Our utility customers are asking for an outdoor drop-out fuse cutout for 35 kV spur lines and pole transformers. When the fuse blows, the tube has to fall open by itself and hang where the crew can see it from the road. They re-fuse it and close it from the ground with a hook stick whose finger is 18 mm across, and they won't pull harder than 200 N. I expect 3,000 a year.

Ratings: 40.5 kV highest voltage, 50 Hz, 200 A, 12.5 kA breaking, 200 kV impulse and 95 kV power frequency. That means at least 320 mm of air from live metal to earth. I want 500 mm across the open break. Much of this goes near the coast, so allow 31 mm of creepage per kV. It takes standard button-head links up to 200 A, 1 m long (IEEE C37.42). It bolts to the cross-arm with M12 bolts at 52 mm centres, in two rows, one contact above the other and the closed tube leaning out 15 to 30 degrees. Cables come with flat lugs up to 6 mm thick, two M8 holes at 30 mm, and can pull up to 200 N outward at either end. One man carries it up the pole, so 17 kg at most, and closed it should fit in 1.25 m by 0.85 m for the crates we have.

We make line hardware. Assembly is by hand with ordinary spanners, and any tooling has to pay for itself in two years of sales. Aim for about €180 to make. It's out in rain and salt for decades, and nobody will go up just to oil it.

---

**What the line asks of it**

- Creepage: 31 × 40.5 = 1,256 mm on each insulator. Air to earth is 320 mm.
- Cables: 200 N outward. I size for 250 N, because the cable pulls the contacts apart.
- Falling tube: I estimate 9 J at the end of its swing, and about 115 Nm at the hinge on a hard stop. This is the largest blow on the frame and is still to be tested.
- Drop-out: the tube must first let go of its upper contact, with no power but springs and weight.

In the sizes below the unit stands on its base, the tube lies level and the latch is at the left. On the pole the latch end is up.

**Keeping the tube away from earth**

| Choice | Option | Result |
|---|---|---|
| Frame | Two upright posts | Feet 871 apart need a base about 967 long. A 128 × 6 plate of that length weighs 5.8 kg before stiffening |
| | One straight insulator, earthed at its middle | The tube runs past the earthed band, so each arm must reach over 320 mm |
| | **Two insulators in a V** | Base 184 long, about 3.5 kg. The tube passes 513 mm above the rounded apex, on arms that reach about 180 mm |
| Release | Trigger at the upper contact | The link's tail leaves at the bottom, so a trigger rod must run the length of the tube |
| | **Folding toggle at the hinge** | The tail itself holds it |
| Arms | Solid copper | About 0.9 kg more copper at the hinge alone |
| | **Steel bar under a copper strap** | Steel takes the blow, copper the current |

The cost aim settles the arms. It also makes me use one insulator twice.

**Insulators and their span**

Each insulator is 548 long, with a 36 mm glass-epoxy rod under silicone. At 115 Nm the rod sees 25 MPa at its head; the higher bending at its foot is still to be worked out. Seven sheds of 128 and six of 100 give about 7 × 87 + 6 × 59 + 336 for trunk and ends = 1,300 mm of creepage. The trunk leaves 3.5 mm of silicone over the rod.

Welding and casting tolerances add up over a metre, so the feet sit in slots that let them move 7 mm up the roof and 3 mm down. The fitter sets 2 mm between cap and guide plate.

**A strut that collapses when the link melts**

The tube hangs on a toggle between its lower ferrule and the hinge trunnions. The toggle pin lies about 9.7 mm off the line from cap to trunnions, so 120 N of contact force tries to fold it with about 1.2 Nm. A sprung flipper, held back by the taut tail, hooks over a tooth on the ferrule and prevents that.

When the link melts, the flipper swings away and draws the tail 29 mm. The sleeve sits 26 mm deep in the link's paper tube, so it comes out. The toggle then folds about 50° and the tube slides about 18 mm toward the hinge. The jaws grip 6 mm of the cap and the latch bites 5 mm, so both let go. Gas leaves through the open lower end, away from the latch.

**Contacts that follow the cap**

A bronze leaf with a coil spring behind it presses the cap with about 120 N. The coil gives 7.6 N/mm × 12.5 = 95 N of that, and the leaf the rest. The cap's dome sits in a shallow recess. With 250 N on both cables I estimate that the cap draws back up to 3 mm and at least 70 N remains. The jaws then keep 3 mm of overlap and the latch 2 mm.

At the hinge, two copper fingers backed by spring steel press on lobes of the toggle with about 90 N each. The lobes lie off-centre, so the fingers help to turn it open.

The straps are 50 × 3. Beside the two hinge bolts 96 mm² is left, or 2.1 A/mm² at 200 A. The fingers have 57 mm², or 3.5 A/mm².

**Working it from the ground**

The trunnions are 12 mm round with 8 mm flats, and the hinge mouths are 10 mm wide. The holder therefore goes in or out only near 145° of swing. Horns on the guide plate centre the cap, and a pair of flared hooks stands in front of them, on the hinge side. A fixed ring closes the tube. A second ring, on the latch lever, releases the latch and then pulls the tube open.

**The blow at the end of the fall**

The hinge arm is S355, 50 × 8. At 115 Nm it sees 216 MPa in the full section and 263 MPa beside a flange bolt hole, against a yield of 355. The latch arm takes no such blow and is 6 mm thick.

**How each piece is made**

Wax dies for the castings are spread over 6,000 units. Flat parts need a cutting program and a brake, and the hood and leaf a small dimple punch as well.

| Pieces | Material | Process and what it asks |
|---|---|---|
| Base roof, floor | S235 | Laser, bend, weld, hot-dip; inner radius 10 on 8 mm, open ends |
| Arms; straps | S355; copper | Cut and bend, nested radii; zinc; tin |
| Guide plate; hooks | S235 | Laser and bend; bent rod; both welded to the latch arm |
| Rods; housings | Glass-epoxy; silicone | Pultruded and sawn; injected round rod and fittings, tapered sheds |
| End fittings | Cast steel | Investment cast, bored, galvanised |
| Ferrules, lever, toggle, hinge bracket | Bronze CuAl10 | Investment cast, then drilled and reamed; stock on the fits |
| Leaf, jaws; fingers | Phosphor bronze; CuCr1Zr | Cut and formed, leaf and fingers silvered; bend radius twice the strip or more |
| Hood, flipper | Stainless 304 | Cut and bent |
| Springs | Stainless 301 | Coiled; finger spring cut and bent |
| Tube; liner | Wound glass-epoxy; insulation winding | Glass wound on the liner, sawn together |
| Cap; spring bush | Brass | Turned, hexagon milled; sawn tube |
| Link ends | Copper | Turned, drilled, tinned |
| Link element; strain wire; paper tube | Fine silver; nichrome; insulation winding | Wires cut to length; tube wound |

Bolts, nuts, washers, rivets, pivot pins and E-clips are bought, in stainless. The link's button washer and tail are bought in tinned copper.

**Order of assembly**

1. Crimp the fittings on the rods and mould the housings.
2. Weld and galvanise the base, then bolt on the insulators.
3. Fit the hinge arm, strap, bracket and fingers.
4. Build the latch contact on its arm.
5. Bond and rivet the ferrules on the lined tube. Add latch lever, toggle and flipper.
6. Fit the link and cap, and clamp the tail.
7. Hang the holder, bolt on the latch contact, close the tube and set the span.

**Check against the brief**

| Target | Verdict |
|---|---|
| 320 mm live to earth | Met closed: about 410 from lowest live metal to the cross-arm face, 448 between fitting necks. At its stop the open tube's rings dip to about 250 from the plane of that face, but over a metre from the middle of the base; nothing earthed may stand within 320 of them, which the buyer has yet to confirm; otherwise the stop must come earlier |
| 500 mm open break | Met: about 720 |
| 1,256 mm creepage | Met: about 1,300, a margin of only 3% |
| 200 kV, 95 kV, 12.5 kA | To be tested |
| 200 A | To be tested for temperature rise; fingers and leaf are the places to watch, and a hot leaf must change to the fingers' alloy |
| Falls open and hangs in view | Hangs nearly plumb, at roughly 150 to 165° for leans of 30 to 15°, short of the stop at 200°; free drop to be tested |
| Pull up to 200 N | Estimate 110 N plus jaw friction (120 N × tan 41° at the recess, from a 30° slope and 11° of friction, moved to the ring), square to the tube. Within about 25° of the tube's line the stick needs over 200 N, so its angle must be agreed or the recess narrowed; to be tested |
| 18 mm stick finger | Met: rings 27 inside, eye 21.5 wide |
| 1 m button-head links | Met: about 870 mm to the clamp, the rest for the turn and trimming |
| M12 at 52; lugs with M8 at 30, to 6 thick | Met: slots 13 wide at 52, holes 9 at 30; pad 11 + lug 6 + washers and nut 10.4 = 27.4 of the bolt's 30 |
| Closed tube leaning out 15 to 30° | Not in the base, whose floor is parallel to the tube. Does the cross-arm's face lean? If not, a wedge must be added |
| 200 N cable pull | Contact force to be tested |
| 17 kg | Met: about 15 kg |
| 1.25 × 0.85 m | Met: 1.10 × 0.73 m |
| Hand assembly, weather | Partly missed: the bolts and screws need only spanners, but crimping and riveting need their own tools. The M4 and M5 screws have hexagon heads, as recessed ones would need a screwdriver; between the jaws an 8 mm socket, about 12 across, has 3 mm free on either side. May the crimps and rivets keep their own bench tools? Zinc, bronze, silicone and stainless outside; pivots on stainless pins and bronze trunnions, meant to run unoiled; life and free movement in salt to be tested |
| 3,000 a year, two-year tooling payback, €180 | Not costed: castings, wax dies and housing mould must be quoted before release; served by steel arms, one insulator used twice and brake-bent sheet |

The weak spots are my own trades. The stop is hard, which keeps it simple but loads arm and bracket at every drop. The bracket's stress must still be worked out; if too high, its anvil needs a buffer. Contact force depends on the span that the fitter sets. Strong cable pull uses up part of the latch's bite.

design.py (build123d, millimetres) builds the pieces and their assembly, and ends with product, the parts list, where each made piece names the folder of its shop programs. Its other words: bodies: what moves as one, the first standing still; joins: how the copies of a body hold; joints: a tree, each at 0 in the pose drawn; after: joints that move first; holds_by: the pair that keeps a setting, or hand, or load; stops: copies that meet at the end of a range; followers: pushed along until they touch; springs: their two ends; order: each copy with the way it comes from, and how far; show: about six seconds of the product at work; stands: false if it is held, hung or bolted down; mounted: what a wall, door or bench holds; comes_out: pulls right out; tube: a soft hose that may be pinched shut; limbs: a latch, tab or flap that bends as part of its piece; yearly: how many are made in a year; spec: the ratings, loads, sizes and flows of such a product; turn: leaves its place by turning; tools: tool points with their payload; harnesses: wires and cables with their ends, holds and runs, cut to length. Part 1 of 2:

FILE: design.py
"""35 kV, 200 A V-type drop-out fuse cutout, closed and standing on its base. In service the latch end (-x) is uppermost."""
from math import cos, hypot, radians, sin, sqrt, tan

from build123d import *


# Base
BASE_W, BASE_D, ROOF_T, ROOF_R, FLOOR_T = 184, 128, 8, 10, 6
SLOT_W, SLOT_DEEP, SLOT_PITCH = 13, 27, 52  # for M12 cross-arm bolts, which also earth the base
LEAN, CROSS_Z, SEAT = 45, 41, 68  # the insulators' axes cross at CROSS_Z; the seats lie SEAT along them
APEX_Z = CROSS_Z + SEAT / cos(radians(LEAN))
EAVE_Z = APEX_Z - BASE_W / 2 * tan(radians(LEAN))
M5_HOLE, M8_HOLE, M10_HOLE = 5.5, 9, 11
# The span is set with the tube closed, to a 2 mm feeler between cap and guide plate. Open, the insulators spring 5 closer, which isn't drawn
SET_UP, SET_DOWN = 7, 3  # slots in the roof for that setting

# Insulator
POST_L, NECK_D, NECK_H = 548, 44, 50
ROD_D, ROD_START, SOCKET_PLAY, SOCKET_LEAD = 36, 8, 0.1, 1  # crimping takes up the play
FOOT_D, FOOT_T, FOOT_PCD = 96, 8, 76
HEAD_L, HEAD_W, HEAD_T, HEAD_PITCH = 90, 52, 7, 68
TRUNK_D, COLLAR_D, COLLAR_FROM, COLLAR_TO = 43, 50, 35, 54
SHEDS, SHED_D, SHED_PITCH, SHED_TIP, SHED_UNDER, SHED_OVER = 13, (128, 100), 32.5, 2.6, 2.5, 6
SHED_HUB_D, SHED_HUB_H = 47, 3

# Arms: a steel bar under a copper strap. ARM_X is the upright's inner face.
BAR_W, ARM_T, STRAP_T, ARM_R, ARM_X = 50, 6, 3, 9, 400
ARM_SLOPE, PAD_L, PAD_DROOP, PAD_HOLES = 48, 81, 20, (15, 45)  # two M8 studs for a cable lug
HINGE_ARM_T, HINGE_ARM_R = 8, 12  # this arm stops the falling tube
BAR_T, HINGE_BAR_T = ARM_T + STRAP_T, HINGE_ARM_T + STRAP_T
HINGE_ARM_TOP, HINGE_BOLT_Z, HINGE_BOLT_Y = 581, 558, 10
SHELF_Z, SHELF_R, SHELF_END, STRAP_END, HOOD_BOLT_Z = 598, 18, 335, 361, (549, 571)
TOP_X, TOP_Z = (SEAT + POST_L) * sin(radians(LEAN)), CROSS_Z + (SEAT + POST_L) * cos(radians(LEAN))

# Fuse tube
TUBE_Z, TUBE_D = 656, 26
TUBE_BORE, BORE, RESIN, GLUE = 20, 17.5, 0.05, 0.15  # the bore takes links to 200 A of IEEE C37.42
FERRULE_D, UPPER_X, UPPER_L, LOWER_X, LOWER_L, TUBE_PROUD, BLEND = 32, -284, 72, 383, 39, 2, 0.8
SOCKET, NOSE_L, THREAD_D, THREAD_PITCH, RELIEF = 62, 17.5, 27, 1.5, 3
TUBE_X = UPPER_X - SOCKET
TUBE_L = LOWER_X + LOWER_L + TUBE_PROUD - TUBE_X
KEY_D, KEY_HOLE, KEY_GRIP, KEY_Z, UPPER_KEY, LOWER_KEY = 4, 4.1, 27, 13.5, -28, 30  # rivets through notches in the tube's wall
RING_D, RING_T, RING_Z, FIXED_RING_X, STEM_W, STEM_T = 40, 6.4, 55, -14, 18, 5
CAP_L, CAP_DEEP, CAP_FLATS, CAP_HEX = 25, 18, 27, 5
CAP_LAND, CAP_SLIM, DOME_R = 11, 30, 12  # the jaws grip the land only, and let the dropping tube go after 6

# Fuse link, 40 A type K of IEEE C37.42, 1000 long before its tail is trimmed
BUTTON_D, BUTTON_T, ADAPTER_D, ADAPTER_T = 19, 1.5, 25, 1  # the washer brings the button to the size of a 200 A link's
SHANK_D, SHANK_L, CRIMP_L = 6.5, 24, 8
ELEMENT_D, MELT_L, STRAIN_D, WIRE_Y = 1, 60, 1, 1.2  # melts at about 90 A in 300 s, and at 650 A in 0.1 s
SLEEVE_D, SLEEVE_L, TAIL_D, TAIL_DEEP, PAPER_D, PAPER_L, PAPER_LAP = 6, 28, 4.5, 15, 7.9, 100, 14
BUTTON_X = UPPER_X - UPPER_L - NOSE_L - ADAPTER_T
SLEEVE_X = BUTTON_X + SHANK_L + MELT_L

# Latch contact
SPRING_T, SPRING_R = 2, 4
LEAF_X, LEAF_W, LEAF_FOOT, LEAF_KNEES, LEAF_TIP, LEAF_TIP_R = -384, 34, 538, (590, 632, 671), (-411, 702), 9
LEAF_ROOT, LEAF_FOLLOW = LEAF_KNEES[0] - 4, 5.5  # leaf and spring press with 120 N, and follow the cap for 7
DIMPLE_D, DIMPLE_H = 8, 2  # seats the cap and centres the backing spring
HOOD_W, HOOD_L, HOOD_DEEP, HOOD_T, HOOD_R = 62, 134, 18, 2, 6
HOOD_X = -(ARM_X + BAR_T + SPRING_T)
COIL_D, COIL_WIRE, COIL_L, COIL_SQUEEZE = 18, 2, LEAF_X - SPRING_T - HOOD_X, 12.5  # backing spring
CAP_X = BUTTON_X - BUTTON_T + CAP_DEEP
CAP_TOP = CAP_X - LEAF_X + DOME_R - sqrt(DOME_R ** 2 - (DIMPLE_D / 2 + DIMPLE_H) ** 2)
JAW_X, JAW_W, JAW_H, JAW_LIP, JAW_SCREW_Y = -369.5, 13, 55, (4, 8), 7
GUIDE_X, GUIDE_T, GUIDE_R, GUIDE_H, HORN_LEAN = -352, 4, 5, 80, 45
GUIDE_FOOT, GUIDE_W, THROAT, NOTCH_W, KEEPER_Z = 32, 70, 34, 48, 679  # notch and shoulders
HOOK_D, HOOK_R = 7, 11
HOOK_X = HOOK_D / 2 - SHELF_END
HOOK_SIDE = [(0, 26, 0), (5, 45, 89), (-22, 48, 80)]  # foot, shoulder and tip of one hook; the pair flares

# Pivots: headed pins with E-clips, so that nothing is upset against what must turn
PIN_D, KNEE_D, PIN_PLAY, END_PLAY = 5, 8, 0.08, 0.2

# Wind latch: a ring lever on the upper ferrule, whose noses stand under the guide plate's shoulders.
# The stick closes the tube by the fixed ring and opens it by the lever's, which turns until the rings meet.
LEVER_AT, BOSS_R, LEVER_RING_X, LEVER_IN, LEVER_T, LEVER_TURN = (-40, -24), 5.5, -25, 16.5, 5, 7.9
BRIDGE_X, BRIDGE_Z, BITE, LATCH_PLAY = (-24.5, -13.5), (42, 50), 5, 1  # the noses' bite on the shoulders
LEVER_X, LEVER_Z, LEVER_OUT = UPPER_X + LEVER_AT[0], TUBE_Z + LEVER_AT[1], LEVER_IN + LEVER_T
STUD_AT, STUD_D, STUD_Y, PEG_D, PEG_Y, PEG_Z = (-19, -6), 8, 26, 5, 28, 4
WOUND_R = 5.5  # mean radius of both torsion springs
LATCH_SPRING = dict(wire=2, pitch=2.2, wrap=850, legs=(35, 13))
LATCH_SPRING_START, LATCH_SPRING_Y = 230, LEVER_IN + LEVER_T / 2
GROOVE_R = 1.2  # seats the spring's long leg on the lever

# Hinge, about the trunnions' axis
HINGE_X, HINGE_Z, TRUNNION_D, TRUNNION_FLATS, TRUNNION_Y = 436, 621, 12, 8, 30
SWING, HANG, FOLD, FLIP = 200, 160, 50, 90  # mounted at a lean of 20, the open tube hangs plumb at HANG
FLICK, MELT = 29, 51  # the tail that the flipper draws, alone and once the toggle has folded
LIFT_OUT = 145  # the holder passes the hinge's mouth within 14 of this, as it hangs by its eye from the stick
CHEEK_IN, CHEEK_T, BRACKET_T, BRACKET_FOOT, POCKET_D, MOUTH_W, PRONG_X = 24, 5, 8, -73, 12.5, 10, -7
CHEEK_LAP, ARM_PLAY = 5, 1  # the cheeks run down beside the arm, and take the blow of the falling tube
SHOULDER, FLARE = [(-12, -MOUTH_W / 2), (-20, -13.5, 6), (-34, -17)], 3  # ramp to the mouth, and the cheeks' inner bevel
BRACKET_X = ARM_X + HINGE_BAR_T - HINGE_X
KNEE, KNEE_R, KNEE_W, KNEE_PAD, LUG_IN, LUG_T, LUG_R = (-31, 11), 6.5, 20, 7, 10.3, 5, 7
LUG_OUT = LUG_IN + LUG_T
EYE_W, NECK_W, HUB_R, HUB_IN, HUB_OUT, WING_X, WING_UNDER, HEEL_Z = 10, 16, 10, 11, 20, -21, -4, 7
AIM_AT, AIM_D, AIM_Y = (-30.5, -28), 7, CHEEK_IN - 0.4  # this bar and the hubs' cones run between the cheeks, and aim the closing tube
TOOTH_X, CATCH_Z, CATCH_L, CATCH_SLOPE = -7, 13.3, 4, 10  # so sloped, the tooth's thrust helps the flipper off
MUZZLE, STRIKER_W, STRIKER_Z = LOWER_X + LOWER_L - HINGE_X, 10, (49.2, 53)  # the ferrule's end, where it meets the bracket's anvil at SWING
CLAMP_AT, CLAMP_ANGLE, CLAMP_D, CLAMP_L, CLAMP_STUD = (-12, -27.5), -40, 20, 11, 30
TAIL_FLAT = 2  # the tail is wrapped round the stud, and the nut squeezes it to this on the flat boss
FINGER_IN, FINGER_OUT, FINGER_T, FINGER_R, FINGER_ANGLE, FINGER_ROOT, FINGER_PAST = 12, 23.5, 2.5, 6, 30, -52, 2
BACKING_T = 1.2  # with this steel spring behind it, each copper finger presses with 90 N
LOBE_R, LOBE_OFF = 7, 8.5  # the fingers press on lobes, which they help to turn open
FLIPPER_T, FLIPPER_W, FLIPPER_BACK, FLIPPER_TOP, FLIPPER_LEAN = 1.5, 21, 9, 34, 20
CHANNEL_W, CHANNEL_FROM, CHANNEL_DEEP = 17, 19.5, 7  # lips that keep the tail on the flipper
FLIP_SPRING = dict(wire=1.7, pitch=1.75, wrap=3015.8, legs=(13, 16))
FLIP_SPRING_START, BUSH_D, BUSH_BORE, BUSH_L = 240, 9, 5.2, 17.5
TAIL_WAY = [(4, 37.5), (12.5, 30), (12.5, -3), (6, -12.5)]  # along the flipper's back

UP = (Align.CENTER, Align.CENTER, Align.MIN)
DOWN = (Align.CENTER, Align.CENTER, Align.MAX)


def polar(r, angle, about=(0, 0)):
    return about[0] + r * cos(radians(angle)), about[1] + r * sin(radians(angle))


def turned(points, angle, about=(0, 0)):
    return [tuple(Vector(p).rotate(Axis.Z, angle) + Vector(about))[:2] for p in points]


def outline(*corners):
    """A face through corners (x, y) or (x, y, radius)."""
    with BuildSketch() as sketch:
        with BuildLine():
            FilletPolyline(*[c[:2] for c in corners], radius=[c[2] if c[2:] else 0 for c in corners], close=True)
        make_face()
    return sketch.sketch


def beside(line, distance):
    """The polyline that runs at this distance on the left of line."""
    left = [(Vector(b) - Vector(a)).normalized().rotate(Axis.Z, 90) for a, b in zip(line, line[1:])]
    return [tuple(Vector(p) + (a + b) * (distance / (1 + a.dot(b))))[:2] for p, a, b in zip(line, left[:1] + left, left + left[-1:])]


def strip(line, t, *radii):
    """Section of a bent strip that lies on the left of line, with the inner radius of each bend."""
    near, far = list(line), beside(line, t)
    for i, r in enumerate(radii, 1):
        left = (Vector(line[i]) - Vector(line[i - 1])).cross(Vector(line[i + 1]) - Vector(line[i])).Z > 0
        near[i], far[i] = (*near[i], r + t * left), (*far[i], r + t * (not left))
    return outline(*near, *far[::-1])


def both_sides(inner, outer):
    """Sketch planes for two plates, from inner to outer on each side of the middle."""
    return Plane.XZ.offset(inner), Plane.XZ.offset(-outer)


def facing(x, z, angle, y=0):
    """A place whose z axis points at this angle from +x toward +z."""
    return Pos(x, y, z) * Rot(0, 90 - angle, 0)


def pipe(d, bore, length):
    with BuildPart() as part:
        Cylinder(d / 2, length, align=UP)
        if bore:
            Hole(bore / 2)
    return part.part


# ---- Base and insulators

SEATS = [Pos(0, 0, CROSS_Z) * Rot(0, 0, turn) * Rot(0, LEAN, 0) * Pos(0, 0, SEAT) for turn in (180, 0)]
SOCKET_R = (ROD_D + SOCKET_PLAY) / 2
FOOT_HOLES = [Pos(*polar(FOOT_PCD / 2, 45 + 90 * i)) for i in range(4)]
HEAD_HOLES = [Pos(s * HEAD_PITCH / 2, 0) for s in (-1, 1)]


def make_base_roof():
    with BuildPart() as roof:
        with BuildSketch(Plane.XZ):
            add(strip([(BASE_W / 2, 0), (BASE_W / 2, EAVE_Z), (0, APEX_Z), (-BASE_W / 2, EAVE_Z), (-BASE_W / 2, 0)], ROOF_T, *[ROOF_R] * 3))
        extrude(amount=BASE_D / 2, both=True)
        with BuildSketch(*SEATS), Locations(*FOOT_HOLES), Locations(((SET_DOWN - SET_UP) / 2, 0)):
            SlotCenterToCenter(SET_UP + SET_DOWN, M10_HOLE)
        extrude(amount=-ROOF_T, mode=Mode.SUBTRACT)
    return roof.part


def make_base_floor():
    with BuildPart() as floor:
        with BuildSketch():
            Rectangle(BASE_W - 2 * ROOF_T, BASE_D)
            with GridLocations(SLOT_PITCH, BASE_D, 3, 2):
                SlotOverall(2 * SLOT_DEEP, SLOT_W, rotation=90, mode=Mode.SUBTRACT)
        extrude(amount=FLOOR_T)
    return floor.part


def end_fitting(flange, t, holes, hole_d):
    with BuildPart() as fitting:
        extrude(flange, t)
        fillet(fitting.edges().group_by(Axis.Z)[-1], 1.5)
        Cylinder(NECK_D / 2, NECK_H, align=UP)
        fillet([e for e in fitting.edges().filter_by(GeomType.CIRCLE).filter_by_position(Axis.Z, t, t) if abs(e.radius - NECK_D / 2) < 0.01], 1.2)
        with Locations((0, 0, NECK_H)):
            CounterSinkHole(SOCKET_R, SOCKET_R + SOCKET_LEAD, NECK_H - ROD_START, 90)
        with Locations(*holes):
            Hole(hole_d / 2)
    return fitting.part


def make_foot_fitting():
    return end_fitting(Circle(FOOT_D / 2), FOOT_T, FOOT_HOLES, M10_HOLE)


def make_head_fitting():
    return end_fitting(SlotOverall(HEAD_L, HEAD_W), HEAD_T, HEAD_HOLES, M8_HOLE)


def make_core_rod():
    return pipe(ROD_D, 0, POST_L - 2 * ROD_START)


def make_housing():
    trunk, hub, first = TRUNK_D / 2, SHED_HUB_D / 2, (POST_L - (SHEDS - 1) * SHED_PITCH) / 2
    end = [(ROD_D / 2, NECK_H), (NECK_D / 2, NECK_H), (NECK_D / 2, COLLAR_FROM), (COLLAR_D / 2, COLLAR_FROM, 1.5), (COLLAR_D / 2, COLLAR_TO - 2, 3), (trunk, COLLAR_TO + 3, 3)]
    sheds = []
    for i in range(SHEDS):
        r, z = SHED_D[i % 2] / 2, first + i * SHED_PITCH
        step = z - SHED_UNDER - SHED_HUB_H
        sheds += [(trunk, step, 0.8), (hub, step, 0.8), (hub, z - SHED_UNDER, 1.5), (r, z - SHED_TIP / 2, 1.2), (r, z + SHED_TIP / 2, 1.2), (trunk, z + SHED_OVER, 4)]
    with BuildPart() as housing:
        with BuildSketch(Plane.XZ):
            add(outline(*end, *sheds, *[(r, POST_L - z, *rest) for r, z, *rest in end[::-1]]))
        revolve(axis=Axis.Z)
    return housing.part


# ---- Arms and straps, about the middle of the flange that they lie on, with +x outward

UPRIGHT = ARM_X - TOP_X
ELBOW, WRIST = (UPRIGHT, -UPRIGHT * tan(radians(LEAN))), polar(ARM_SLOPE, -LEAN)
PAD_END = polar(PAD_L, -PAD_DROOP, WRIST)
FLANGE_BOLTS = [Rot(0, LEAN, 0) * hole for hole in HEAD_HOLES]
PAD_BOLTS = [facing(*PAD_END, 90 - PAD_DROOP) * Pos(-s, 0) for s in PAD_HOLES]
HINGE_BOLTS = [facing(UPRIGHT, HINGE_BOLT_Z - TOP_Z, 0, s * HINGE_BOLT_Y) for s in (-1, 1)]
HOOD_BOLTS = [facing(UPRIGHT, z - TOP_Z, 0) for z in HOOD_BOLT_Z]
JAW_SCREWS = [Pos(-JAW_X - TOP_X, s * JAW_SCREW_Y, SHELF_Z - TOP_Z) for s in (-1, 1)]
HINGE_LINE = [(UPRIGHT, HINGE_ARM_TOP - TOP_Z), ELBOW, WRIST, PAD_END]


def latch_line(end):
    return [(end - TOP_X, SHELF_Z - TOP_Z), (UPRIGHT, SHELF_Z - TOP_Z), ELBOW, WRIST, PAD_END]


def bar(section, bolts, screws=()):
    with BuildPart() as part:
        with BuildSketch(Plane.XZ):
            add(section)
        extrude(amount=BAR_W / 2, both=True)
        fillet([e for e in part.edges().filter_by_position(Axis.X, PAD_END[0] - 1, POST_L) if e.length < HINGE_BAR_T], 6)
        for places, d in ((FLANGE_BOLTS + PAD_BOLTS + bolts, M8_HOLE), (screws, M5_HOLE)):
            for place in places:
                with Locations(place):
                    Cylinder(d / 2, HINGE_BAR_T, align=UP, mode=Mode.SUBTRACT)
    return part.part


def make_hinge_arm():
    return bar(strip(HINGE_LINE, HINGE_ARM_T, *[HINGE_ARM_R] * 2), HINGE_BOLTS)


def make_hinge_strap():
    return bar(strip(beside(HINGE_LINE, HINGE_ARM_T), STRAP_T, *[HINGE_ARM_R - STRAP_T] * 2), HINGE_BOLTS)


def make_latch_arm():
    return bar(strip(latch_line(SHELF_END), ARM_T, SHELF_R, ARM_R, ARM_R), HOOD_BOLTS, JAW_SCREWS)


def make_latch_strap():
    return bar(strip(beside(latch_line(STRAP_END), ARM_T), STRAP_T, SHELF_R + ARM_T, *[ARM_R - STRAP_T] * 2), HOOD_BOLTS, JAW_SCREWS)


# ---- Latch contact. Hood and leaf are drawn about the middle of their dimples.

def dimple(t, place):
    """The raised cone and the hollow under it; place lies on the raised side of the sheet."""
    cone = Solid.make_cone(DIMPLE_D / 2 + DIMPLE_H, DIMPLE_D / 2, DIMPLE_H)
    return place * cone, place * Pos(0, 0, -t) * cone


def make_hood():
    raised, hollow = dimple(HOOD_T, facing(0, 0, 0))
    lip, half = HOOD_DEEP - HOOD_T, HOOD_W / 2
    with BuildPart() as hood:
        with BuildSketch(Plane.XY.offset(LEAF_FOOT - TUBE_Z)):
            add(strip([(lip, half), (-HOOD_T, half), (-HOOD_T, -half), (lip, -half)], HOOD_T, HOOD_T, HOOD_T))
        extrude(amount=HOOD_L)
        fillet(hood.edges().filter_by(Axis.Y).group_by(Axis.X)[-1], HOOD_R)
        add(raised)
        add(hollow, mode=Mode.SUBTRACT)
        with Locations(*[facing(0, z - TUBE_Z, 0) for z in HOOD_BOLT_Z]):
            Hole(M8_HOLE / 2)
    return hood.part


def make_contact_leaf():
    foot = HOOD_X + SPRING_T
    line = [(foot, LEAF_FOOT), *zip((foot, LEAF_X, LEAF_X), LEAF_KNEES), LEAF_TIP]
    raised, hollow = dimple(SPRING_T, facing(-SPRING_T, 0, 180))
    with BuildPart() as leaf:
        with BuildSketch(Plane.XZ):
            add(strip([(x - LEAF_X, z - TUBE_Z) for x, z in line], SPRING_T, *[SPRING_R] * 3))
        extrude(amount=LEAF_W / 2, both=True)
        fillet([e for e in leaf.edges() if e.length < 2 * SPRING_T and e.center().Z > LEAF_TIP[1] - TUBE_Z - SPRING_T], LEAF_TIP_R)
        add(raised)
        add(hollow, mode=Mode.SUBTRACT)
        with Locations(*[facing(foot - LEAF_X, z - TUBE_Z, 0) for z in HOOD_BOLT_Z]):
            Hole(M8_HOLE / 2)
    return leaf.part


def make_backing_spring():
    return pipe(COIL_D, COIL_D - 2 * COIL_WIRE, COIL_L)


def make_contact_jaws():
    half = FERRULE_D / 2 + SPRING_T
    side = [(half, 0), (half, JAW_H), (half + JAW_LIP[0], JAW_H + JAW_LIP[1])]
    with BuildPart() as jaws:
        with BuildSketch(Plane.YZ):
            add(strip([(-y, z) for y, z in side[::-1]] + side, SPRING_T, *[SPRING_R] * 4))
        extrude(amount=JAW_W / 2, both=True)
        with GridLocations(0, 2 * JAW_SCREW_Y, 1, 2):
            Hole(M5_HOLE / 2, SPRING_T)
    return jaws.part


def make_guide_plate():
    """Its notch stops the closing tube, its shoulders keep the latch, its horns lead the tube in."""
    rest, keeper = (z - SHELF_Z - ARM_T for z in (TUBE_Z - FERRULE_D / 2, KEEPER_Z))
    bend = Axis((-GUIDE_T - GUIDE_R, 0, GUIDE_H), (0, -1, 0))
    with BuildPart() as plate:
        with BuildSketch(Plane.YZ.offset(-GUIDE_T)):
            add(outline((0, 0), (GUIDE_FOOT / 2, 0), (GUIDE_FOOT / 2, rest - 18, 8), (GUIDE_W / 2, rest + 4, 10), (GUIDE_W / 2, GUIDE_H), (THROAT / 2, GUIDE_H), (THROAT / 2, keeper),
                        (NOTCH_W / 2, keeper, 1), (NOTCH_W / 2, rest + 14, 6), (8, rest, 6), (0, rest)))
        extrude(amount=GUIDE_T)
        revolve(plate.faces().sort_by(Axis.Z)[-1], bend, HORN_LEAN)
        with BuildSketch(Pos(bend.position) * Rot(0, -HORN_LEAN, 0) * Plane.YZ.offset(GUIDE_R).location):
            add(outline((THROAT / 2, 0), (GUIDE_W / 2, 0), (55, 16, 7), (44, 29, 7)))
        extrude(amount=GUIDE_T)
        mirror(about=Plane.XZ)
    return plate.part


HOOK_LINE = [Vector(x, -y, z) for x, y, z in HOOK_SIDE[::-1]] + [Vector(p) for p in HOOK_SIDE]


def make_guide_hooks():
    with BuildPart() as hooks:
        with BuildLine():
            FilletPolyline(*HOOK_LINE, radius=HOOK_R)
        with BuildSketch(Plane(HOOK_LINE[0], z_dir=HOOK_LINE[1] - HOOK_LINE[0])):
            Circle(HOOK_D / 2)
        sweep()
    return hooks.part


# ---- Fuse holder. The ferrules are drawn about the tube's axis, at their mouths.

def make_fuse_tube():
    with BuildPart() as tube:
        add(pipe(TUBE_D, TUBE_BORE, TUBE_L).rotate(Axis.Y, 90))
        with BuildSketch(Plane.XZ), Locations(*NOTCHES):
            Circle(KEY_D / 2)
        extrude(amount=TUBE_D, both=True, mode=Mode.SUBTRACT)
    return tube.part


NOTCHES = [(UPPER_X + UPPER_KEY - TUBE_X, -KEY_Z), (LOWER_X + LOWER_KEY - TUBE_X, KEY_Z)]


def make_liner():
    return pipe(TUBE_BORE - RESIN, BORE, TUBE_L)


def make_upper_ferrule(cast=False):
    r, key = FERRULE_D / 2, (UPPER_KEY, -KEY_Z)
    anchor = (STUD_AT[0] + WOUND_R + (LATCH_SPRING["wire"] + PEG_D) / 2, PEG_Z)
    end, root = -UPPER_L - NOSE_L, THREAD_D / 2 - 1.1
    nose = [(-UPPER_L, root), (-UPPER_L - RELIEF, root), (-UPPER_L - RELIEF, THREAD_D / 2), (end + 1.2, THREAD_D / 2), (end, THREAD_D / 2 - 1.2), (end, 0)]
    if cast:
        nose = [(-UPPER_L, THREAD_D / 2 + 0.8), (end - 0.8, THREAD_D / 2 + 0.8), (end - 0.8, 0)]
    with BuildPart() as ferrule:
        with BuildSketch():
            add(outline((0, 0), (0, r, 1), (-UPPER_L, r), *nose))
        revolve(axis=Axis.X)
        with BuildSketch(Plane.XZ):  # stem of the fixed ring
            with Locations((FIXED_RING_X, 0)):
                Rectangle(STEM_W, RING_Z, align=UP[1:])
            with Locations((FIXED_RING_X, RING_Z)):
                Circle((RING_D - RING_T) / 2, mode=Mode.SUBTRACT)
        extrude(amount=STEM_T / 2, both=True)
        fillet(ferrule.edges(Select.NEW), BLEND)
        with Locations((FIXED_RING_X, 0, RING_Z)):
            Torus((RING_D - RING_T) / 2, RING_T / 2, rotation=(90, 0, 0))
        with BuildSketch(Plane.XZ):  # web of the pivot, and the lug on which the lever rests
            with Locations(LEVER_AT):
                Rectangle(8, r, align=UP[1:])
            with Locations((LEVER_AT[0] + BRIDGE_X[0], 0)):
                Rectangle(4, LEVER_AT[1] + BRIDGE_Z[0] + 3, align=(Align.MAX, Align.MIN))
        extrude(amount=4, both=True)
        for at, d, near, far in ((LEVER_AT, 2 * BOSS_R, r, r), (key, 2 * KEY_D, KEY_GRIP / 2, KEY_GRIP / 2), (STUD_AT, STUD_D, STUD_Y, 0), (anchor, PEG_D, PEG_Y, 0)):
            with BuildSketch(Plane.XZ.offset(-far)), Locations(at):
                Circle(d / 2)
            extrude(amount=near + far)
            if not far:  # the studs of the latch spring
                fillet(ferrule.edges(Select.NEW), BLEND)
        with Locations(facing(0, 0, 0)):
            CounterBoreHole(BORE / 2, TUBE_D / 2 + GLUE, SOCKET)
        if not cast:
            with Locations(Plane.XZ):
                for at, d in ((LEVER_AT, PIN_D), (key, KEY_HOLE)):
                    with Locations(at):
                        Hole(d / 2)
            with Locations(Plane.XZ.offset(STUD_Y) * Pos(STUD_AT)):
                Cylinder(2, 10, align=DOWN, mode=Mode.SUBTRACT)
    return ferrule.part


def make_latch_lever(cast=False):
    """About its pivot. The noses' tops are arcs about it, so that a pull on the tube doesn't open them."""
    keeper = (GUIDE_X - LEVER_X, KEEPER_Z - LEVER_Z)
    reach, tip, ring = hypot(*keeper) - LATCH_PLAY, keeper[0] - BITE, (LEVER_RING_X, RING_Z - LEVER_AT[1])
    leg = polar(WOUND_R + LATCH_SPRING["wire"] / 2 - GROOVE_R, LATCH_SPRING_START, (STUD_AT[0] - LEVER_AT[0], STUD_AT[1] - LEVER_AT[1]))
    (front, back), (under, top) = BRIDGE_X, BRIDGE_Z
    ledge = [(x, leg[1] + (leg[0] - x) * tan(radians(270 - LATCH_SPRING_START))) for x in (-4, back)]  # the tip of the spring's leg lies in a groove here
    with BuildPart() as lever:
        with BuildSketch(*both_sides(LEVER_IN, LEVER_OUT)):
            add(outline((front, 18), (front, top), (tip, top), (tip, 41)))  # nose, with its ramp
            Circle(reach, mode=Mode.INTERSECT)
            add(outline((-BOSS_R, 0), (BOSS_R, 0), (*ledge[0], 4), ledge[1], (back, top), (front, top), (front, 18), (-8, 9, 6)))
            Circle(BOSS_R)
        extrude(amount=LEVER_T)
        with Locations(facing(*ledge[1], LATCH_SPRING_START + 90, -LATCH_SPRING_Y)):
            Cylinder(GROOVE_R, LATCH_SPRING["legs"][0], align=UP, mode=Mode.SUBTRACT)
        with Locations((front, 0, under)):
            Box(back - front, 2 * LEVER_IN, top - under, align=(Align.MIN, Align.CENTER, Align.MIN))
        fillet(lever.edges().filter_by(Axis.X).group_by(Axis.Z)[-1], 2)
        with BuildSketch(Plane.XZ):
            add(outline((front, under), (back, under), (back, 56, 8), (ring[0] + 9, 68), (ring[0] - 7, 68), (front, 54, 8)))
            with Locations(ring):
                Circle((RING_D - RING_T) / 2, mode=Mode.SUBTRACT)
        extrude(amount=STEM_T / 2, both=True)
        with Locations((ring[0], 0, ring[1])):
            Torus((RING_D - RING_T) / 2, RING_T / 2, rotation=(90, 0, 0))
        if not cast:
            with Locations(Plane.XZ):
                Hole(PIN_D / 2)
    return lever.part


def torsion_spring(wire, pitch, wrap, legs):
    """Comes in along +y, winds right-handed about z, and leaves after wrap degrees."""
    with BuildPart() as spring:
        with BuildLine():
            Helix(pitch, pitch * wrap / 360, WOUND_R)
        with BuildSketch(Plane.XZ), Locations((WOUND_R, 0)):
            Circle(wire / 2)
        sweep(is_frenet=True)
        for end, leg in zip(spring.faces().filter_by(GeomType.PLANE).sort_by(Axis.Z), legs):
            extrude(end, leg)
    return spring.part


def make_latch_spring():
    return torsion_spring(**LATCH_SPRING)


def make_cap():
    """Mouth at z = 0. Its floor squeezes the link's button, its dome sits on the rim of the leaf's dimple."""
    r, slim, thread = FERRULE_D / 2, CAP_SLIM / 2, THREAD_D / 2
    with BuildPart() as cap:
        with BuildSketch(Plane.XZ):
            with Locations((0, CAP_TOP - DOME_R)):
                Circle(DOME_R)
            with Locations((0, CAP_L)):
                Rectangle(r, r, align=Align.MIN, mode=Mode.INTERSECT)
            add(outline((thread, 0), (r - 0.5, 0), (r, 0.5), (r, CAP_LAND), (slim, CAP_LAND + 2), (slim, CAP_L - 2), (slim - 2, CAP_L), (0, CAP_L),
                        (0, CAP_DEEP), (thread + 0.2, CAP_DEEP), (thread + 0.2, CAP_DEEP - RELIEF), (thread, CAP_DEEP - RELIEF)))
        revolve(axis=Axis.Z)
        with BuildSketch(Plane.XY.offset(CAP_L - CAP_HEX)):
            Circle(FERRULE_D)
            RegularPolygon(CAP_FLATS / 2, 6, major_radius=False, mode=Mode.SUBTRACT)
        extrude(amount=CAP_HEX, mode=Mode.SUBTRACT)
    return cap.part


def make_lower_ferrule(cast=False):
    r, key = FERRULE_D / 2, (LOWER_KEY, KEY_Z)
    hinge = Plane.XZ.shift_origin((HINGE_X - LOWER_X, 0, HINGE_Z - TUBE_Z))
    corner = (TOOTH_X, CATCH_Z - 0.3)
    with BuildPart() as ferrule:
        with BuildSketch():
            add(outline((0, 0), (0, r, 1), (LOWER_L, r, 1), (LOWER_L, 0)))
        revolve(axis=Axis.X)
        with BuildSketch(hinge):  # pad that stops the folding toggle
            add(outline((-49, 28), (-49, KNEE[1] + KNEE_PAD, 1), (KNEE[0] + LUG_R, KNEE[1] + KNEE_PAD), (KNEE[0] + LUG_R, 28)))
        extrude(amount=LUG_IN, both=True)
        with BuildSketch(*[hinge.offset(y) for y in (LUG_IN, -LUG_OUT)]), Locations((KNEE[0], KNEE[1] + 10)):  # lugs of the toggle pin
            SlotCenterToCenter(20, 2 * LUG_R, rotation=90)
        extrude(amount=LUG_T)
        with BuildSketch(hinge):  # tooth: stands on the toggle's heel, and the flipper's catch holds it there
            add(outline((MUZZLE - 5.5, 26), (MUZZLE - 5.5, HEEL_Z, 1), (TOOTH_X, HEEL_Z, 1), corner, (*polar((MUZZLE - 0.5 - TOOTH_X) / cos(radians(CATCH_SLOPE)), CATCH_SLOPE, corner), 1), (MUZZLE - 0.5, 26)))
        extrude(amount=FLIPPER_W / 2, both=True)
        with BuildSketch(hinge):  # striker
            add(outline((MUZZLE - 8, 45), (MUZZLE, 45), (MUZZLE, STRIKER_Z[1]), (MUZZLE - 8, STRIKER_Z[1], 1)))
        extrude(amount=STRIKER_W / 2, both=True)
        with BuildSketch(Plane.XZ), Locations(key):
            Circle(KEY_D)
        extrude(amount=KEY_GRIP / 2, both=True)
        with Locations(facing(0, 0, 0)):
            Hole(TUBE_D / 2 + GLUE)
        if not cast:
            with Locations(hinge * Pos(KNEE)):
                Hole(KNEE_D / 2)
            with Locations(Plane.XZ * Pos(key)):
                Hole(KEY_HOLE / 2)
    return ferrule.part


CLAMP = facing(*CLAMP_AT, CLAMP_ANGLE)
LOBE_AT = polar(LOBE_OFF, FINGER_ANGLE - 135)
ANVIL = turned([(MUZZLE + 19, STRIKER_Z[0] - 2.5), (MUZZLE, STRIKER_Z[0]), (MUZZLE, STRIKER_Z[1]), (MUZZLE + 19, STRIKER_Z[1] - 1)], -SWING)
FLIPPER = Rot(0, -FLIPPER_LEAN, 0)


def make_toggle(cast=False):
    leg = polar(WOUND_R + FLIP_SPRING["wire"] / 2, FLIP_SPRING_START)
    ledge = [(x, leg[1] + (leg[0] - x) * tan(radians(270 - FLIP_SPRING_START))) for x in (-12, -15)]  # seat of the spring's leg
    with BuildPart() as toggle:
        with BuildSketch(Plane.XZ):  # lifting eye; its upper left side stops on the ferrule's pad
            add(outline(*turned([(-2, KNEE_PAD), (-15, KNEE_PAD)], FOLD, KNEE), (-46, -1, 6), (-46, -16, 6), (-38, -27, 6), (-19, -29), (-15, -22), (-15, HEEL_Z), (-23, HEEL_Z), KNEE))
            add(outline((-42.5, -1, 5), (-38.5, 5, 3), (-26, 1.5, 4), (-20, -4.5, 4), (-20, -14, 4), (-26, -24, 4), (-36.5, -23.5, 4), (-42.5, -15, 4)), mode=Mode.SUBTRACT)
        extrude(amount=EYE_W / 2, both=True)
        fillet([e for face in toggle.faces().filter_by(Axis.Y) for e in face.inner_wires()[0].edges()], 1.5)
        with BuildSketch(Plane.XZ):  # knee
            add(outline(polar(KNEE_R, 30, KNEE), polar(KNEE_R, 240, KNEE), (WING_X, -2.5), (WING_X, HEEL_Z), (-23, HEEL_Z)))
            with Locations(KNEE):
                Circle(KNEE_R)
        extrude(amount=KNEE_W / 2, both=True)
        with BuildSketch(Plane.XZ):  # cross bar; the flipper's heels stop under it
            add(outline((WING_X, WING_UNDER), (-12, WING_UNDER), *ledge, (-15, HEEL_Z), (WING_X, HEEL_Z)))
        extrude(amount=HUB_IN, both=True)
        with BuildSketch(Plane.XZ):  # neck, down to the clamp
            add(outline((WING_X, WING_UNDER), (WING_X, -21), (-15, -21), (-15, WING_UNDER)))
        extrude(amount=NECK_W / 2, both=True)
        with BuildSketch(*both_sides(HUB_IN, HUB_OUT)):  # hubs, with their wings and contact lobes
            Circle(HUB_R)
            add(outline((WING_X, WING_UNDER), (0, WING_UNDER), (0, HEEL_Z), (WING_X, HEEL_Z)))
            with Locations(LOBE_AT):
                Circle(LOBE_R)
        extrude(amount=HUB_OUT - HUB_IN)
        with Locations(Plane.XZ.offset(HUB_OUT), Plane.ZX.offset(HUB_OUT)):  # cones that lead the hubs in between the cheeks
            Cone(HUB_R, HUB_R - 2.5, AIM_Y - HUB_OUT, align=UP)
        with BuildSketch(*both_sides(AIM_Y, TRUNNION_Y)):  # trunnions, with the flats that pass the hinge's mouth
            Circle(TRUNNION_D / 2)
            Rectangle(2 * TRUNNION_D, TRUNNION_FLATS, rotation=LIFT_OUT, mode=Mode.INTERSECT)
        extrude(amount=TRUNNION_Y - AIM_Y)
        with BuildSketch(Plane.XZ), Locations(AIM_AT):
            Circle(AIM_D / 2)
        extrude(amount=AIM_Y, both=True)
        chamfer([e for e in toggle.edges(Select.LAST) if abs(e.center().Y) > AIM_Y - 0.1], 1.5)
        with Locations(CLAMP):
            Cylinder(CLAMP_D / 2, CLAMP_L, align=DOWN)
        if not cast:
            with Locations(CLAMP):
                Cylinder(4, CLAMP_L + 6, align=DOWN, mode=Mode.SUBTRACT)
            with Locations(Plane.XZ):
                Hole(PIN_D / 2)
                with Locations(KNEE):
                    Hole(KNEE_D / 2)
    return toggle.part


def make_flipper():
    """Its back lies along z. The tail comes over the rolled tip, between the lips, and leaves round the rolled foot."""
    t, back, ear, lip = FLIPPER_T, FLIPPER_BACK, FLIPPER_W / 2, CHANNEL_W / 2
    foot, step, ear_top, nose = (back, -6.5), CHANNEL_FROM - 2, 14, polar(-CATCH_L, CATCH_SLOPE, (TOOTH_X, CATCH_Z))
    catch, throat, heel = turned([polar(4, 125, nose), nose, (TOOTH_X, CATCH_Z)], -FLIPPER_LEAN), turned([(TOOTH_X, 8), (-6, -6)], -FLIPPER_LEAN), turned([(-WING_UNDER, -6), (-WING_UNDER, -17)], -FLIPPER_LEAN)
    with BuildPart() as flipper:
        with BuildSketch(Plane.XZ):
            add(strip([polar(7, 210, foot), foot, (back, FLIPPER_TOP), (2.5, FLIPPER_TOP)], t, 6, 3))
        extrude(amount=ear - 2 * t, both=True)
        with Locations((0, 0, step)), GridLocations(0, 2 * (lip - 2 * t) + ear, 1, 2):  # the back narrows to the lips
            Box(2 * FLIPPER_TOP, ear, FLIPPER_TOP, align=UP, mode=Mode.SUBTRACT)
        for half, start, end, x, way in ((ear, 0, ear_top, back - 2 * t, -1), (lip, CHANNEL_FROM, FLIPPER_TOP - 6, back + t, 1)):  # bends of ear and lip
            with BuildSketch(Plane.XZ.offset(half - 2 * t)), Locations((back - t, start)):
                Rectangle(t, end - start, align=Align.MIN)
            revolve(axis=Axis((x, 2 * t - half, 0), (0, 0, way)), revolution_arc=90)
        with BuildSketch(Plane.XZ.offset(ear - t)):  # ear, with the catch and the heel
            add(outline((back - 2 * t, -14, 2), (back - 2 * t, ear_top), (0, 19.5, 3), (*catch[0], 1), *catch[1:], (*throat[0], 2), (*throat[1], 5), (*heel[0], 2), (*heel[1], 1)))
        extrude(amount=t)
        with BuildSketch(Plane.XZ.offset(lip - t)):
            add(outline((back + t, CHANNEL_FROM), (back + CHANNEL_DEEP, CHANNEL_FROM, 2), (back + CHANNEL_DEEP, FLIPPER_TOP + 2, 3), (back + t, FLIPPER_TOP + 2, 1)))
        extrude(amount=t)
        mirror(about=Plane.XZ)
        with Locations(Plane.XZ):
            Hole((PIN_D + 0.2) / 2)
    return flipper.part


def make_flipper_spring():
    return torsion_spring(**FLIP_SPRING)


def make_spring_bush():
    return pipe(BUSH_D, BUSH_BORE, BUSH_L)


BRACKET_HOLES = [facing(BRACKET_X + BRACKET_T, HINGE_BOLT_Z - HINGE_Z, 180, s * HINGE_BOLT_Y) for s in (-1, 1)]


def make_hinge_bracket(cast=False):
    foot, top, lip = BRACKET_X + BRACKET_T, HINGE_ARM_TOP - HINGE_Z, MOUTH_W / 2
    with BuildPart() as bracket:
        with BuildSketch(*both_sides(CHEEK_IN, CHEEK_IN + CHEEK_T)):
            add(outline((BRACKET_X - CHEEK_LAP, BRACKET_FOOT, 3), (foot + 4, BRACKET_FOOT, 3), (foot + 8, -40, 15), (19, -2, 5), (19, 6, 5), (15, 14), (PRONG_X, 11.5), (PRONG_X, lip + 2.5), (PRONG_X + 2.5, lip),
                        (0, lip), (0, -lip), *SHOULDER, (SHOULDER[-1][0], top + ARM_PLAY)))
            Circle(POCKET_D / 2, mode=Mode.SUBTRACT)
        extrude(amount=CHEEK_T)
        with Locations((BRACKET_X, 0, top + ARM_PLAY)):  # seat of the arm
            Box(HINGE_BAR_T, BAR_W + ARM_PLAY, -BRACKET_FOOT, align=(Align.MAX, Align.CENTER, Align.MAX), mode=Mode.SUBTRACT)
        inner = [(e, e.center()) for e in bracket.edges() if abs(abs(e.center().Y) - CHEEK_IN) < 0.01]
        chamfer([e for e, at in inner if at.Z > 11.5 or (at.X < SHOULDER[0][0] and at.Z > SHOULDER[-1][1])], FLARE)
        with BuildSketch(*both_sides(CHEEK_IN + CHEEK_T, CHEEK_IN + CHEEK_T + 2)), Locations((-7, -27)):  # ribs
            SlotOverall(44, 4.5, rotation=52)
        extrude(amount=2)
        for y in (CHEEK_IN + CHEEK_T, -CHEEK_IN - CHEEK_T):
            fillet(bracket.faces().filter_by_position(Axis.Y, y, y)[0].inner_wires()[0].edges(), BLEND)
        fillet([e for e in bracket.edges() if abs(e.center().Y) > CHEEK_IN + CHEEK_T + 1.5], 1)
        with BuildSketch(Plane.XZ):
            add(outline(*ANVIL))
        extrude(amount=STRIKER_W / 2, both=True)
        with Locations((BRACKET_X, 0, BRACKET_FOOT)):
            Box(BRACKET_T, 2 * CHEEK_IN, top - 1 - BRACKET_FOOT, align=(Align.MIN, Align.CENTER, Align.MIN))
        if not cast:
            with Locations(*BRACKET_HOLES):
                Hole(M8_HOLE / 2, BRACKET_T)
    return bracket.part


def forked_strip(under, t):
    """The fingers' shape, for a layer that lies under away from the bracket and the lobes."""
    foot, touch = BRACKET_X + BRACKET_T, polar(LOBE_R, FINGER_ANGLE - 90, LOBE_AT)
    line = [polar(FINGER_PAST, FINGER_ANGLE, touch), (foot, touch[1] - (touch[0] - foot) * tan(radians(FINGER_ANGLE))), (foot, BRACKET_FOOT)]
    with BuildPart() as fingers:
        with BuildSketch(Plane.XZ):
            add(strip(beside(line, under), t, FINGER_R + FINGER_T - under - t))
        extrude(amount=FINGER_OUT, both=True)
        with BuildSketch(Plane.YZ), Locations((0, FINGER_ROOT)):
            RectangleRounded(2 * FINGER_IN, -FINGER_ROOT, 3, align=UP[1:])
        extrude(amount=-foot, both=True, mode=Mode.SUBTRACT)
        with Locations(*BRACKET_HOLES):
            Hole(M8_HOLE / 2)
    return fingers.part


def make_contact_fingers():
    return forked_strip(0, FINGER_T)


def make_finger_spring():
    return forked_strip(FINGER_T, BACKING_T)


# ---- Fuse link, along z

WIRES = [(WIRE_Y, ELEMENT_D), (-WIRE_Y, STRAIN_D)]


def make_link_button():
    with BuildPart() as button:
        Cylinder(BUTTON_D / 2, BUTTON_T, align=DOWN)
        Cylinder(SHANK_D / 2, SHANK_L, align=UP)
        for y, d in WIRES:
            with Locations((0, y, SHANK_L)):
                Hole(d / 2, CRIMP_L)
    return button.part


def make_link_sleeve():
    with BuildPart() as sleeve:
        Cylinder(SLEEVE_D / 2, SLEEVE_L, align=UP)
        with Locations((0, 0, SLEEVE_L)):
            Hole(TAIL_D / 2, TAIL_DEEP)
        for y, d in WIRES:
            with Locations((0, y, 0)):
                Hole(d / 2, CRIMP_L)
    return sleeve.part


def make_fuse_element():
    return pipe(ELEMENT_D, 0, MELT_L + 2 * CRIMP_L)


def make_strain_wire():
    return pipe(STRAIN_D, 0, MELT_L + 2 * CRIMP_L)


def make_paper_tube():
    return pipe(PAPER_D, SHANK_D + 0.1, PAPER_L)


# ---- Standard parts

HEXAGON = {4: (7, 2.8, 3.2), 5: (8, 3.5, 4.7), 8: (13, 5.3, 6.8), 10: (16, 6.4, 8.4)}  # across flats, head, nut
LOCK = {5: (9.2, 5.1, 1.2), 8: (14.8, 8.1, 2), 10: (18.1, 10.2, 2.2)}  # DIN 127 B
CLIP = {5: (7, 3.2, 0.6), 8: (12, 6, 0.7)}  # DIN 6799, by the pin: outside, groove, thickness
WASHER_T, FOOT_WASHER_T, CLAMP_WASHER_D, CLAMP_WASHER_T = 1.6, 2, 22, 1.5


def hexagon(flats, height):
    with BuildPart() as part:
        Cylinder(flats / sqrt(3) + 0.01, height, align=UP)
        chamfer(part.edges().filter_by(GeomType.CIRCLE), 0.06 * flats)
        with BuildSketch():
            RegularPolygon(flats / 2, 6, major_radius=False)
        extrude(amount=height, mode=Mode.INTERSECT)
    return part.part


def make_stud(d, length):
    with BuildPart() as stud:
        Cylinder(d / 2, length, align=DOWN)
        chamfer(stud.edges().sort_by(Axis.Z)[0], 0.6)
    return stud.part


def make_bolt(d, length):
    with BuildPart() as bolt:
        add(hexagon(*HEXAGON[d][:2]))
        add(make_stud(d, length))
    return bolt.part


def make_nut(d):
    with BuildPart() as nut:
        add(hexagon(*HEXAGON[d][::2]))
        Hole(d / 2)
    return nut.part


def make_spring_washer(d):
    with BuildPart() as washer:
        add(pipe(*LOCK[d]))
        with Locations(Location((LOCK[d][0] / 2, 0, LOCK[d][2] / 2), (30, 0, 0))):
            Box(d, 0.5, d, mode=Mode.SUBTRACT)
    return washer.part


def make_rivet(d, grip):
    with BuildPart() as rivet:
        with BuildSketch(Plane.XZ):
            with BuildLine():
                Polyline((0.875 * d, 0), (d / 2, 0), (d / 2, -grip), (0.875 * d, -grip))
                TangentArc((0, 0.6 * d), (0.875 * d, 0), tangent=(1, 0))
                TangentArc((0, -grip - 0.6 * d), (0.875 * d, -grip), tangent=(1, 0))
                Line((0, 0.6 * d), (0, -grip - 0.6 * d))
            make_face()
        revolve(axis=Axis.Z)
    return rivet.part


def make_pin(d, grip):
    _, groove, t = CLIP[d]
    r, head, near = (d - PIN_PLAY) / 2, d / 2 + 1.5, -grip - END_PLAY
    far = near - t - 0.05
    with BuildPart() as pin:
        with BuildSketch(Plane.XZ):
            with BuildLine():
                Polyline((head, 0), (r, 0), (r, near), (groove / 2, near), (groove / 2, far), (r, far), (r, far - 1), (r - 0.5, far - 1.5), (0, far - 1.5), (0, 2))
                TangentArc((0, 2), (head, 0), tangent=(1, 0))
            make_face()
        revolve(axis=Axis.Z)
    return pin.part


def make_clip(d):
    """Open toward +y."""
    outer, groove, t = CLIP[d]
    with BuildPart() as clip:
        with BuildSketch():
            Circle(outer / 2)
            Circle(groove / 2, mode=Mode.SUBTRACT)
            Rectangle(0.87 * groove, outer, align=UP[1:], mode=Mode.SUBTRACT)
        extrude(amount=t)
    return clip.part


# ---- Places

OVER = Rot(180, 0, 0)
LATCH_SIDE, HINGE_SIDE = (Rot(0, 0, turn) * Pos(TOP_X, 0, TOP_Z) for turn in (180, 0))
HINGE = Pos(HINGE_X, 0, HINGE_Z)
KNEE_X, KNEE_Z = HINGE_X + KNEE[0], HINGE_Z + KNEE[1]


def across(x, z, y):
    """A place y in front of the middle plane, whose z axis points to the front."""
    return Plane.XZ.offset(y).location * Pos(x, z)


def on_tube(x, y=0):
    return facing(x, TUBE_Z, 0, y)


def stacks(side, places, head, nut):
    """For each bolt, the faces under its head and under its nut's washer; each z axis points away from the work."""
    way = (Location(), OVER) if head > nut else (OVER, Location())
    return [(side * p * Pos(0, 0, head) * way[0], side * p * Pos(0, 0, nut) * way[1]) for p in places]


FOOT_SETS = [s for seat in SEATS for s in stacks(seat, FOOT_HOLES, FOOT_T, -ROOF_T - FOOT_WASHER_T)]
BARS = [(LATCH_SIDE, BAR_T), (HINGE_SIDE, HINGE_BAR_T)]
HEAD_SETS = [s for side, t in BARS for s in stacks(side, [p * Rot(0, 0, 30) for p in FLANGE_BOLTS], t + WASHER_T, -HEAD_T)]
HINGE_SETS = stacks(HINGE_SIDE, HINGE_BOLTS, HINGE_BAR_T + BRACKET_T + FINGER_T + BACKING_T, 0)
HOOD_SETS = stacks(LATCH_SIDE, HOOD_BOLTS, BAR_T + SPRING_T + HOOD_T, 0)
PAD_SETS = [s for side, t in BARS for s in stacks(side, PAD_BOLTS, 0, t + WASHER_T)]
JAW_SETS = stacks(LATCH_SIDE, JAW_SCREWS, BAR_T + SPRING_T, 0)
M8_SETS = HEAD_SETS + HOOD_SETS + PAD_SETS + HINGE_SETS
LATCH_SPRING_AT = across(UPPER_X + STUD_AT[0], TUBE_Z + STUD_AT[1], LATCH_SPRING_Y) * Rot(0, 0, LATCH_SPRING_START)
FLIP_SPRING_AT = across(HINGE_X, HINGE_Z, -FLIP_SPRING["pitch"] * FLIP_SPRING["wrap"] / 720) * Rot(0, 0, FLIP_SPRING_START)
STUD = across(UPPER_X + STUD_AT[0], TUBE_Z + STUD_AT[1], STUD_Y)
ON_TAIL = HINGE * CLAMP * Pos(0, 0, TAIL_FLAT)


def clip_place(x, z, half, d):
    return across(x, z, -half - END_PLAY - CLIP[d][2])

if __name__ == "__main__":
    rod, housing, foot, head = make_core_rod(), make_housing(), make_foot_fitting(), make_head_fitting()
    bolt_10, bolt_8, long_8, screw_5 = make_bolt(10, 35), make_bolt(8, 30), make_bolt(8, 35), make_bolt(5, 25)
    nuts, locks = {d: make_nut(d) for d in HEXAGON}, {d: make_spring_washer(d) for d in LOCK}
    washer_8, washer_10, key = pipe(16, 8.4, WASHER_T), pipe(20, 10.5, FOOT_WASHER_T), make_rivet(KEY_D, KEY_GRIP)
    assembly = Compound(children=[
        make_base_floor(),  # Base floor-1
        make_base_roof(),  # Base roof-1
        *[seat * Pos(0, 0, ROD_START) * rod for seat in SEATS],  # Core rod
        *[seat * foot for seat in SEATS],  # Foot fitting
        *[seat * Pos(0, 0, POST_L) * OVER * head for seat in SEATS],  # Head fitting
        *[seat * housing for seat in SEATS],  # Housing
        LATCH_SIDE * make_latch_arm(),  # Latch arm-1
        LATCH_SIDE * make_latch_strap(),  # Latch strap-1
        HINGE_SIDE * make_hinge_arm(),  # Hinge arm-1
        HINGE_SIDE * make_hinge_strap(),  # Hinge strap-1
        Pos(GUIDE_X, 0, SHELF_Z + ARM_T) * make_guide_plate(),  # Guide plate-1
        Pos(HOOK_X, 0, SHELF_Z + ARM_T / 2) * make_guide_hooks(),  # Guide hooks-1
        Pos(JAW_X, 0, SHELF_Z + BAR_T) * make_contact_jaws(),  # Contact jaws-1
        Pos(LEAF_X, 0, TUBE_Z) * make_contact_leaf(),  # Contact leaf-1
        on_tube(HOOD_X) * make_backing_spring(),  # Backing spring-1
        Pos(HOOD_X, 0, TUBE_Z) * make_hood(),  # Hood-1
        HINGE * make_hinge_bracket(),  # Hinge bracket-1
        HINGE * make_contact_fingers(),  # Contact fingers-1
        HINGE * make_finger_spring(),  # Finger spring-1
        Pos(TUBE_X, 0, TUBE_Z) * make_fuse_tube(),  # Fuse tube-1
        on_tube(TUBE_X) * make_liner(),  # Liner-1
        Pos(UPPER_X, 0, TUBE_Z) * make_upper_ferrule(),  # Upper ferrule-1
        Pos(LOWER_X, 0, TUBE_Z) * make_lower_ferrule(),  # Lower ferrule-1
        *[across(TUBE_X + x, TUBE_Z + z, KEY_GRIP / 2) * key for x, z in NOTCHES],  # Ferrule rivet
        Pos(LEVER_X, 0, LEVER_Z) * make_latch_lever(),  # Latch lever-1
        across(LEVER_X, LEVER_Z, LEVER_OUT) * make_pin(PIN_D, 2 * LEVER_OUT),  # Lever pin-1
        clip_place(LEVER_X, LEVER_Z, LEVER_OUT, PIN_D) * make_clip(PIN_D),  # Pin clip-1
        LATCH_SPRING_AT * make_latch_spring(),  # Latch spring-1
        STUD * pipe(12, 4.3, 1),  # Washer M4-1
        STUD * Pos(0, 0, 1) * make_bolt(4, 8),  # Screw M4-1
        facing(CAP_X, TUBE_Z, 180) * make_cap(),  # Cap-1
        HINGE * make_toggle(),  # Toggle-1
        across(KNEE_X, KNEE_Z, LUG_OUT) * make_pin(KNEE_D, 2 * LUG_OUT),  # Toggle pin-1
        clip_place(KNEE_X, KNEE_Z, LUG_OUT, KNEE_D) * make_clip(KNEE_D),  # Toggle clip-1
        HINGE * FLIPPER * make_flipper(),  # Flipper-1
        FLIP_SPRING_AT * make_flipper_spring(),  # Flipper spring-1
        across(HINGE_X, HINGE_Z, -BUSH_L / 2) * make_spring_bush(),  # Spring bush-1
        across(HINGE_X, HINGE_Z, TRUNNION_Y) * make_pin(PIN_D, 2 * TRUNNION_Y),  # Flipper pin-1
        clip_place(HINGE_X, HINGE_Z, TRUNNION_Y, PIN_D) * make_clip(PIN_D),  # Pin clip-2
        HINGE * CLAMP * Pos(0, 0, CLAMP_STUD - CLAMP_L) * make_stud(8, CLAMP_STUD),  # Clamp stud-1
        HINGE * CLAMP * pipe(CLAMP_D, 8.2, TAIL_FLAT),  # Tail turn-1
        ON_TAIL * pipe(CLAMP_WASHER_D, 8.4, CLAMP_WASHER_T),  # Clamp washer-1
        ON_TAIL * Pos(0, 0, CLAMP_WASHER_T) * locks[8],  # Clamp spring washer-1
        ON_TAIL * Pos(0, 0, CLAMP_WASHER_T + LOCK[8][2]) * nuts[8],  # Clamp nut-1
        on_tube(BUTTON_X) * pipe(ADAPTER_D, 8.4, ADAPTER_T),  # Button washer-1
        on_tube(BUTTON_X) * make_link_button(),  # Link button-1
        on_tube(SLEEVE_X - MELT_L - CRIMP_L, WIRE_Y) * make_fuse_element(),  # Fuse element-1
        on_tube(SLEEVE_X - MELT_L - CRIMP_L, -WIRE_Y) * make_strain_wire(),  # Strain wire-1
        on_tube(SLEEVE_X) * make_link_sleeve(),  # Link sleeve-1
        on_tube(BUTTON_X + SHANK_L - PAPER_LAP) * make_paper_tube(),  # Paper tube-1
        *[a * bolt_10 for a, b in FOOT_SETS],  # Bolt M10
        *[b * Pos(0, 0, -FOOT_WASHER_T) * washer_10 for a, b in FOOT_SETS],  # Washer M10
        *[b * locks[10] for a, b in FOOT_SETS],  # Spring washer M10
        *[b * Pos(0, 0, LOCK[10][2]) * nuts[10] for a, b in FOOT_SETS],  # Nut M10
        *[a * bolt_8 for a, b in HEAD_SETS + HOOD_SETS + PAD_SETS],  # Bolt M8x30
        *[a * long_8 for a, b in HINGE_SETS],  # Bolt M8x35
        *[p * Pos(0, 0, -WASHER_T) * washer_8 for p in [a for a, b in HEAD_SETS] + [b for a, b in PAD_SETS]],  # Washer M8
        *[b * locks[8] for a, b in M8_SETS],  # Spring washer M8
        *[b * Pos(0, 0, LOCK[8][2]) * nuts[8] for a, b in M8_SETS],  # Nut M8
        *[a * screw_5 for a, b in JAW_SETS],  # Screw M5
        *[b * locks[5] for a, b in JAW_SETS],  # Spring washer M5
        *[b * Pos(0, 0, LOCK[5][2]) * nuts[5] for a, b in JAW_SETS],  # Nut M5
    ])


def made(name, material, finish, **more):
    return {name: {"folder": name.lower().replace(" ", "_"), "material": material, "finish": finish, **more}}


def lock_washer(name, d):
    outer, bore, t = LOCK[d]
    return {name: {"bought": f"spring lock washer M{d}, DIN 127 B, {bore} x {outer} x {t}, stainless A2", "material": "stainless steel", "finish": "stainless steel"}}
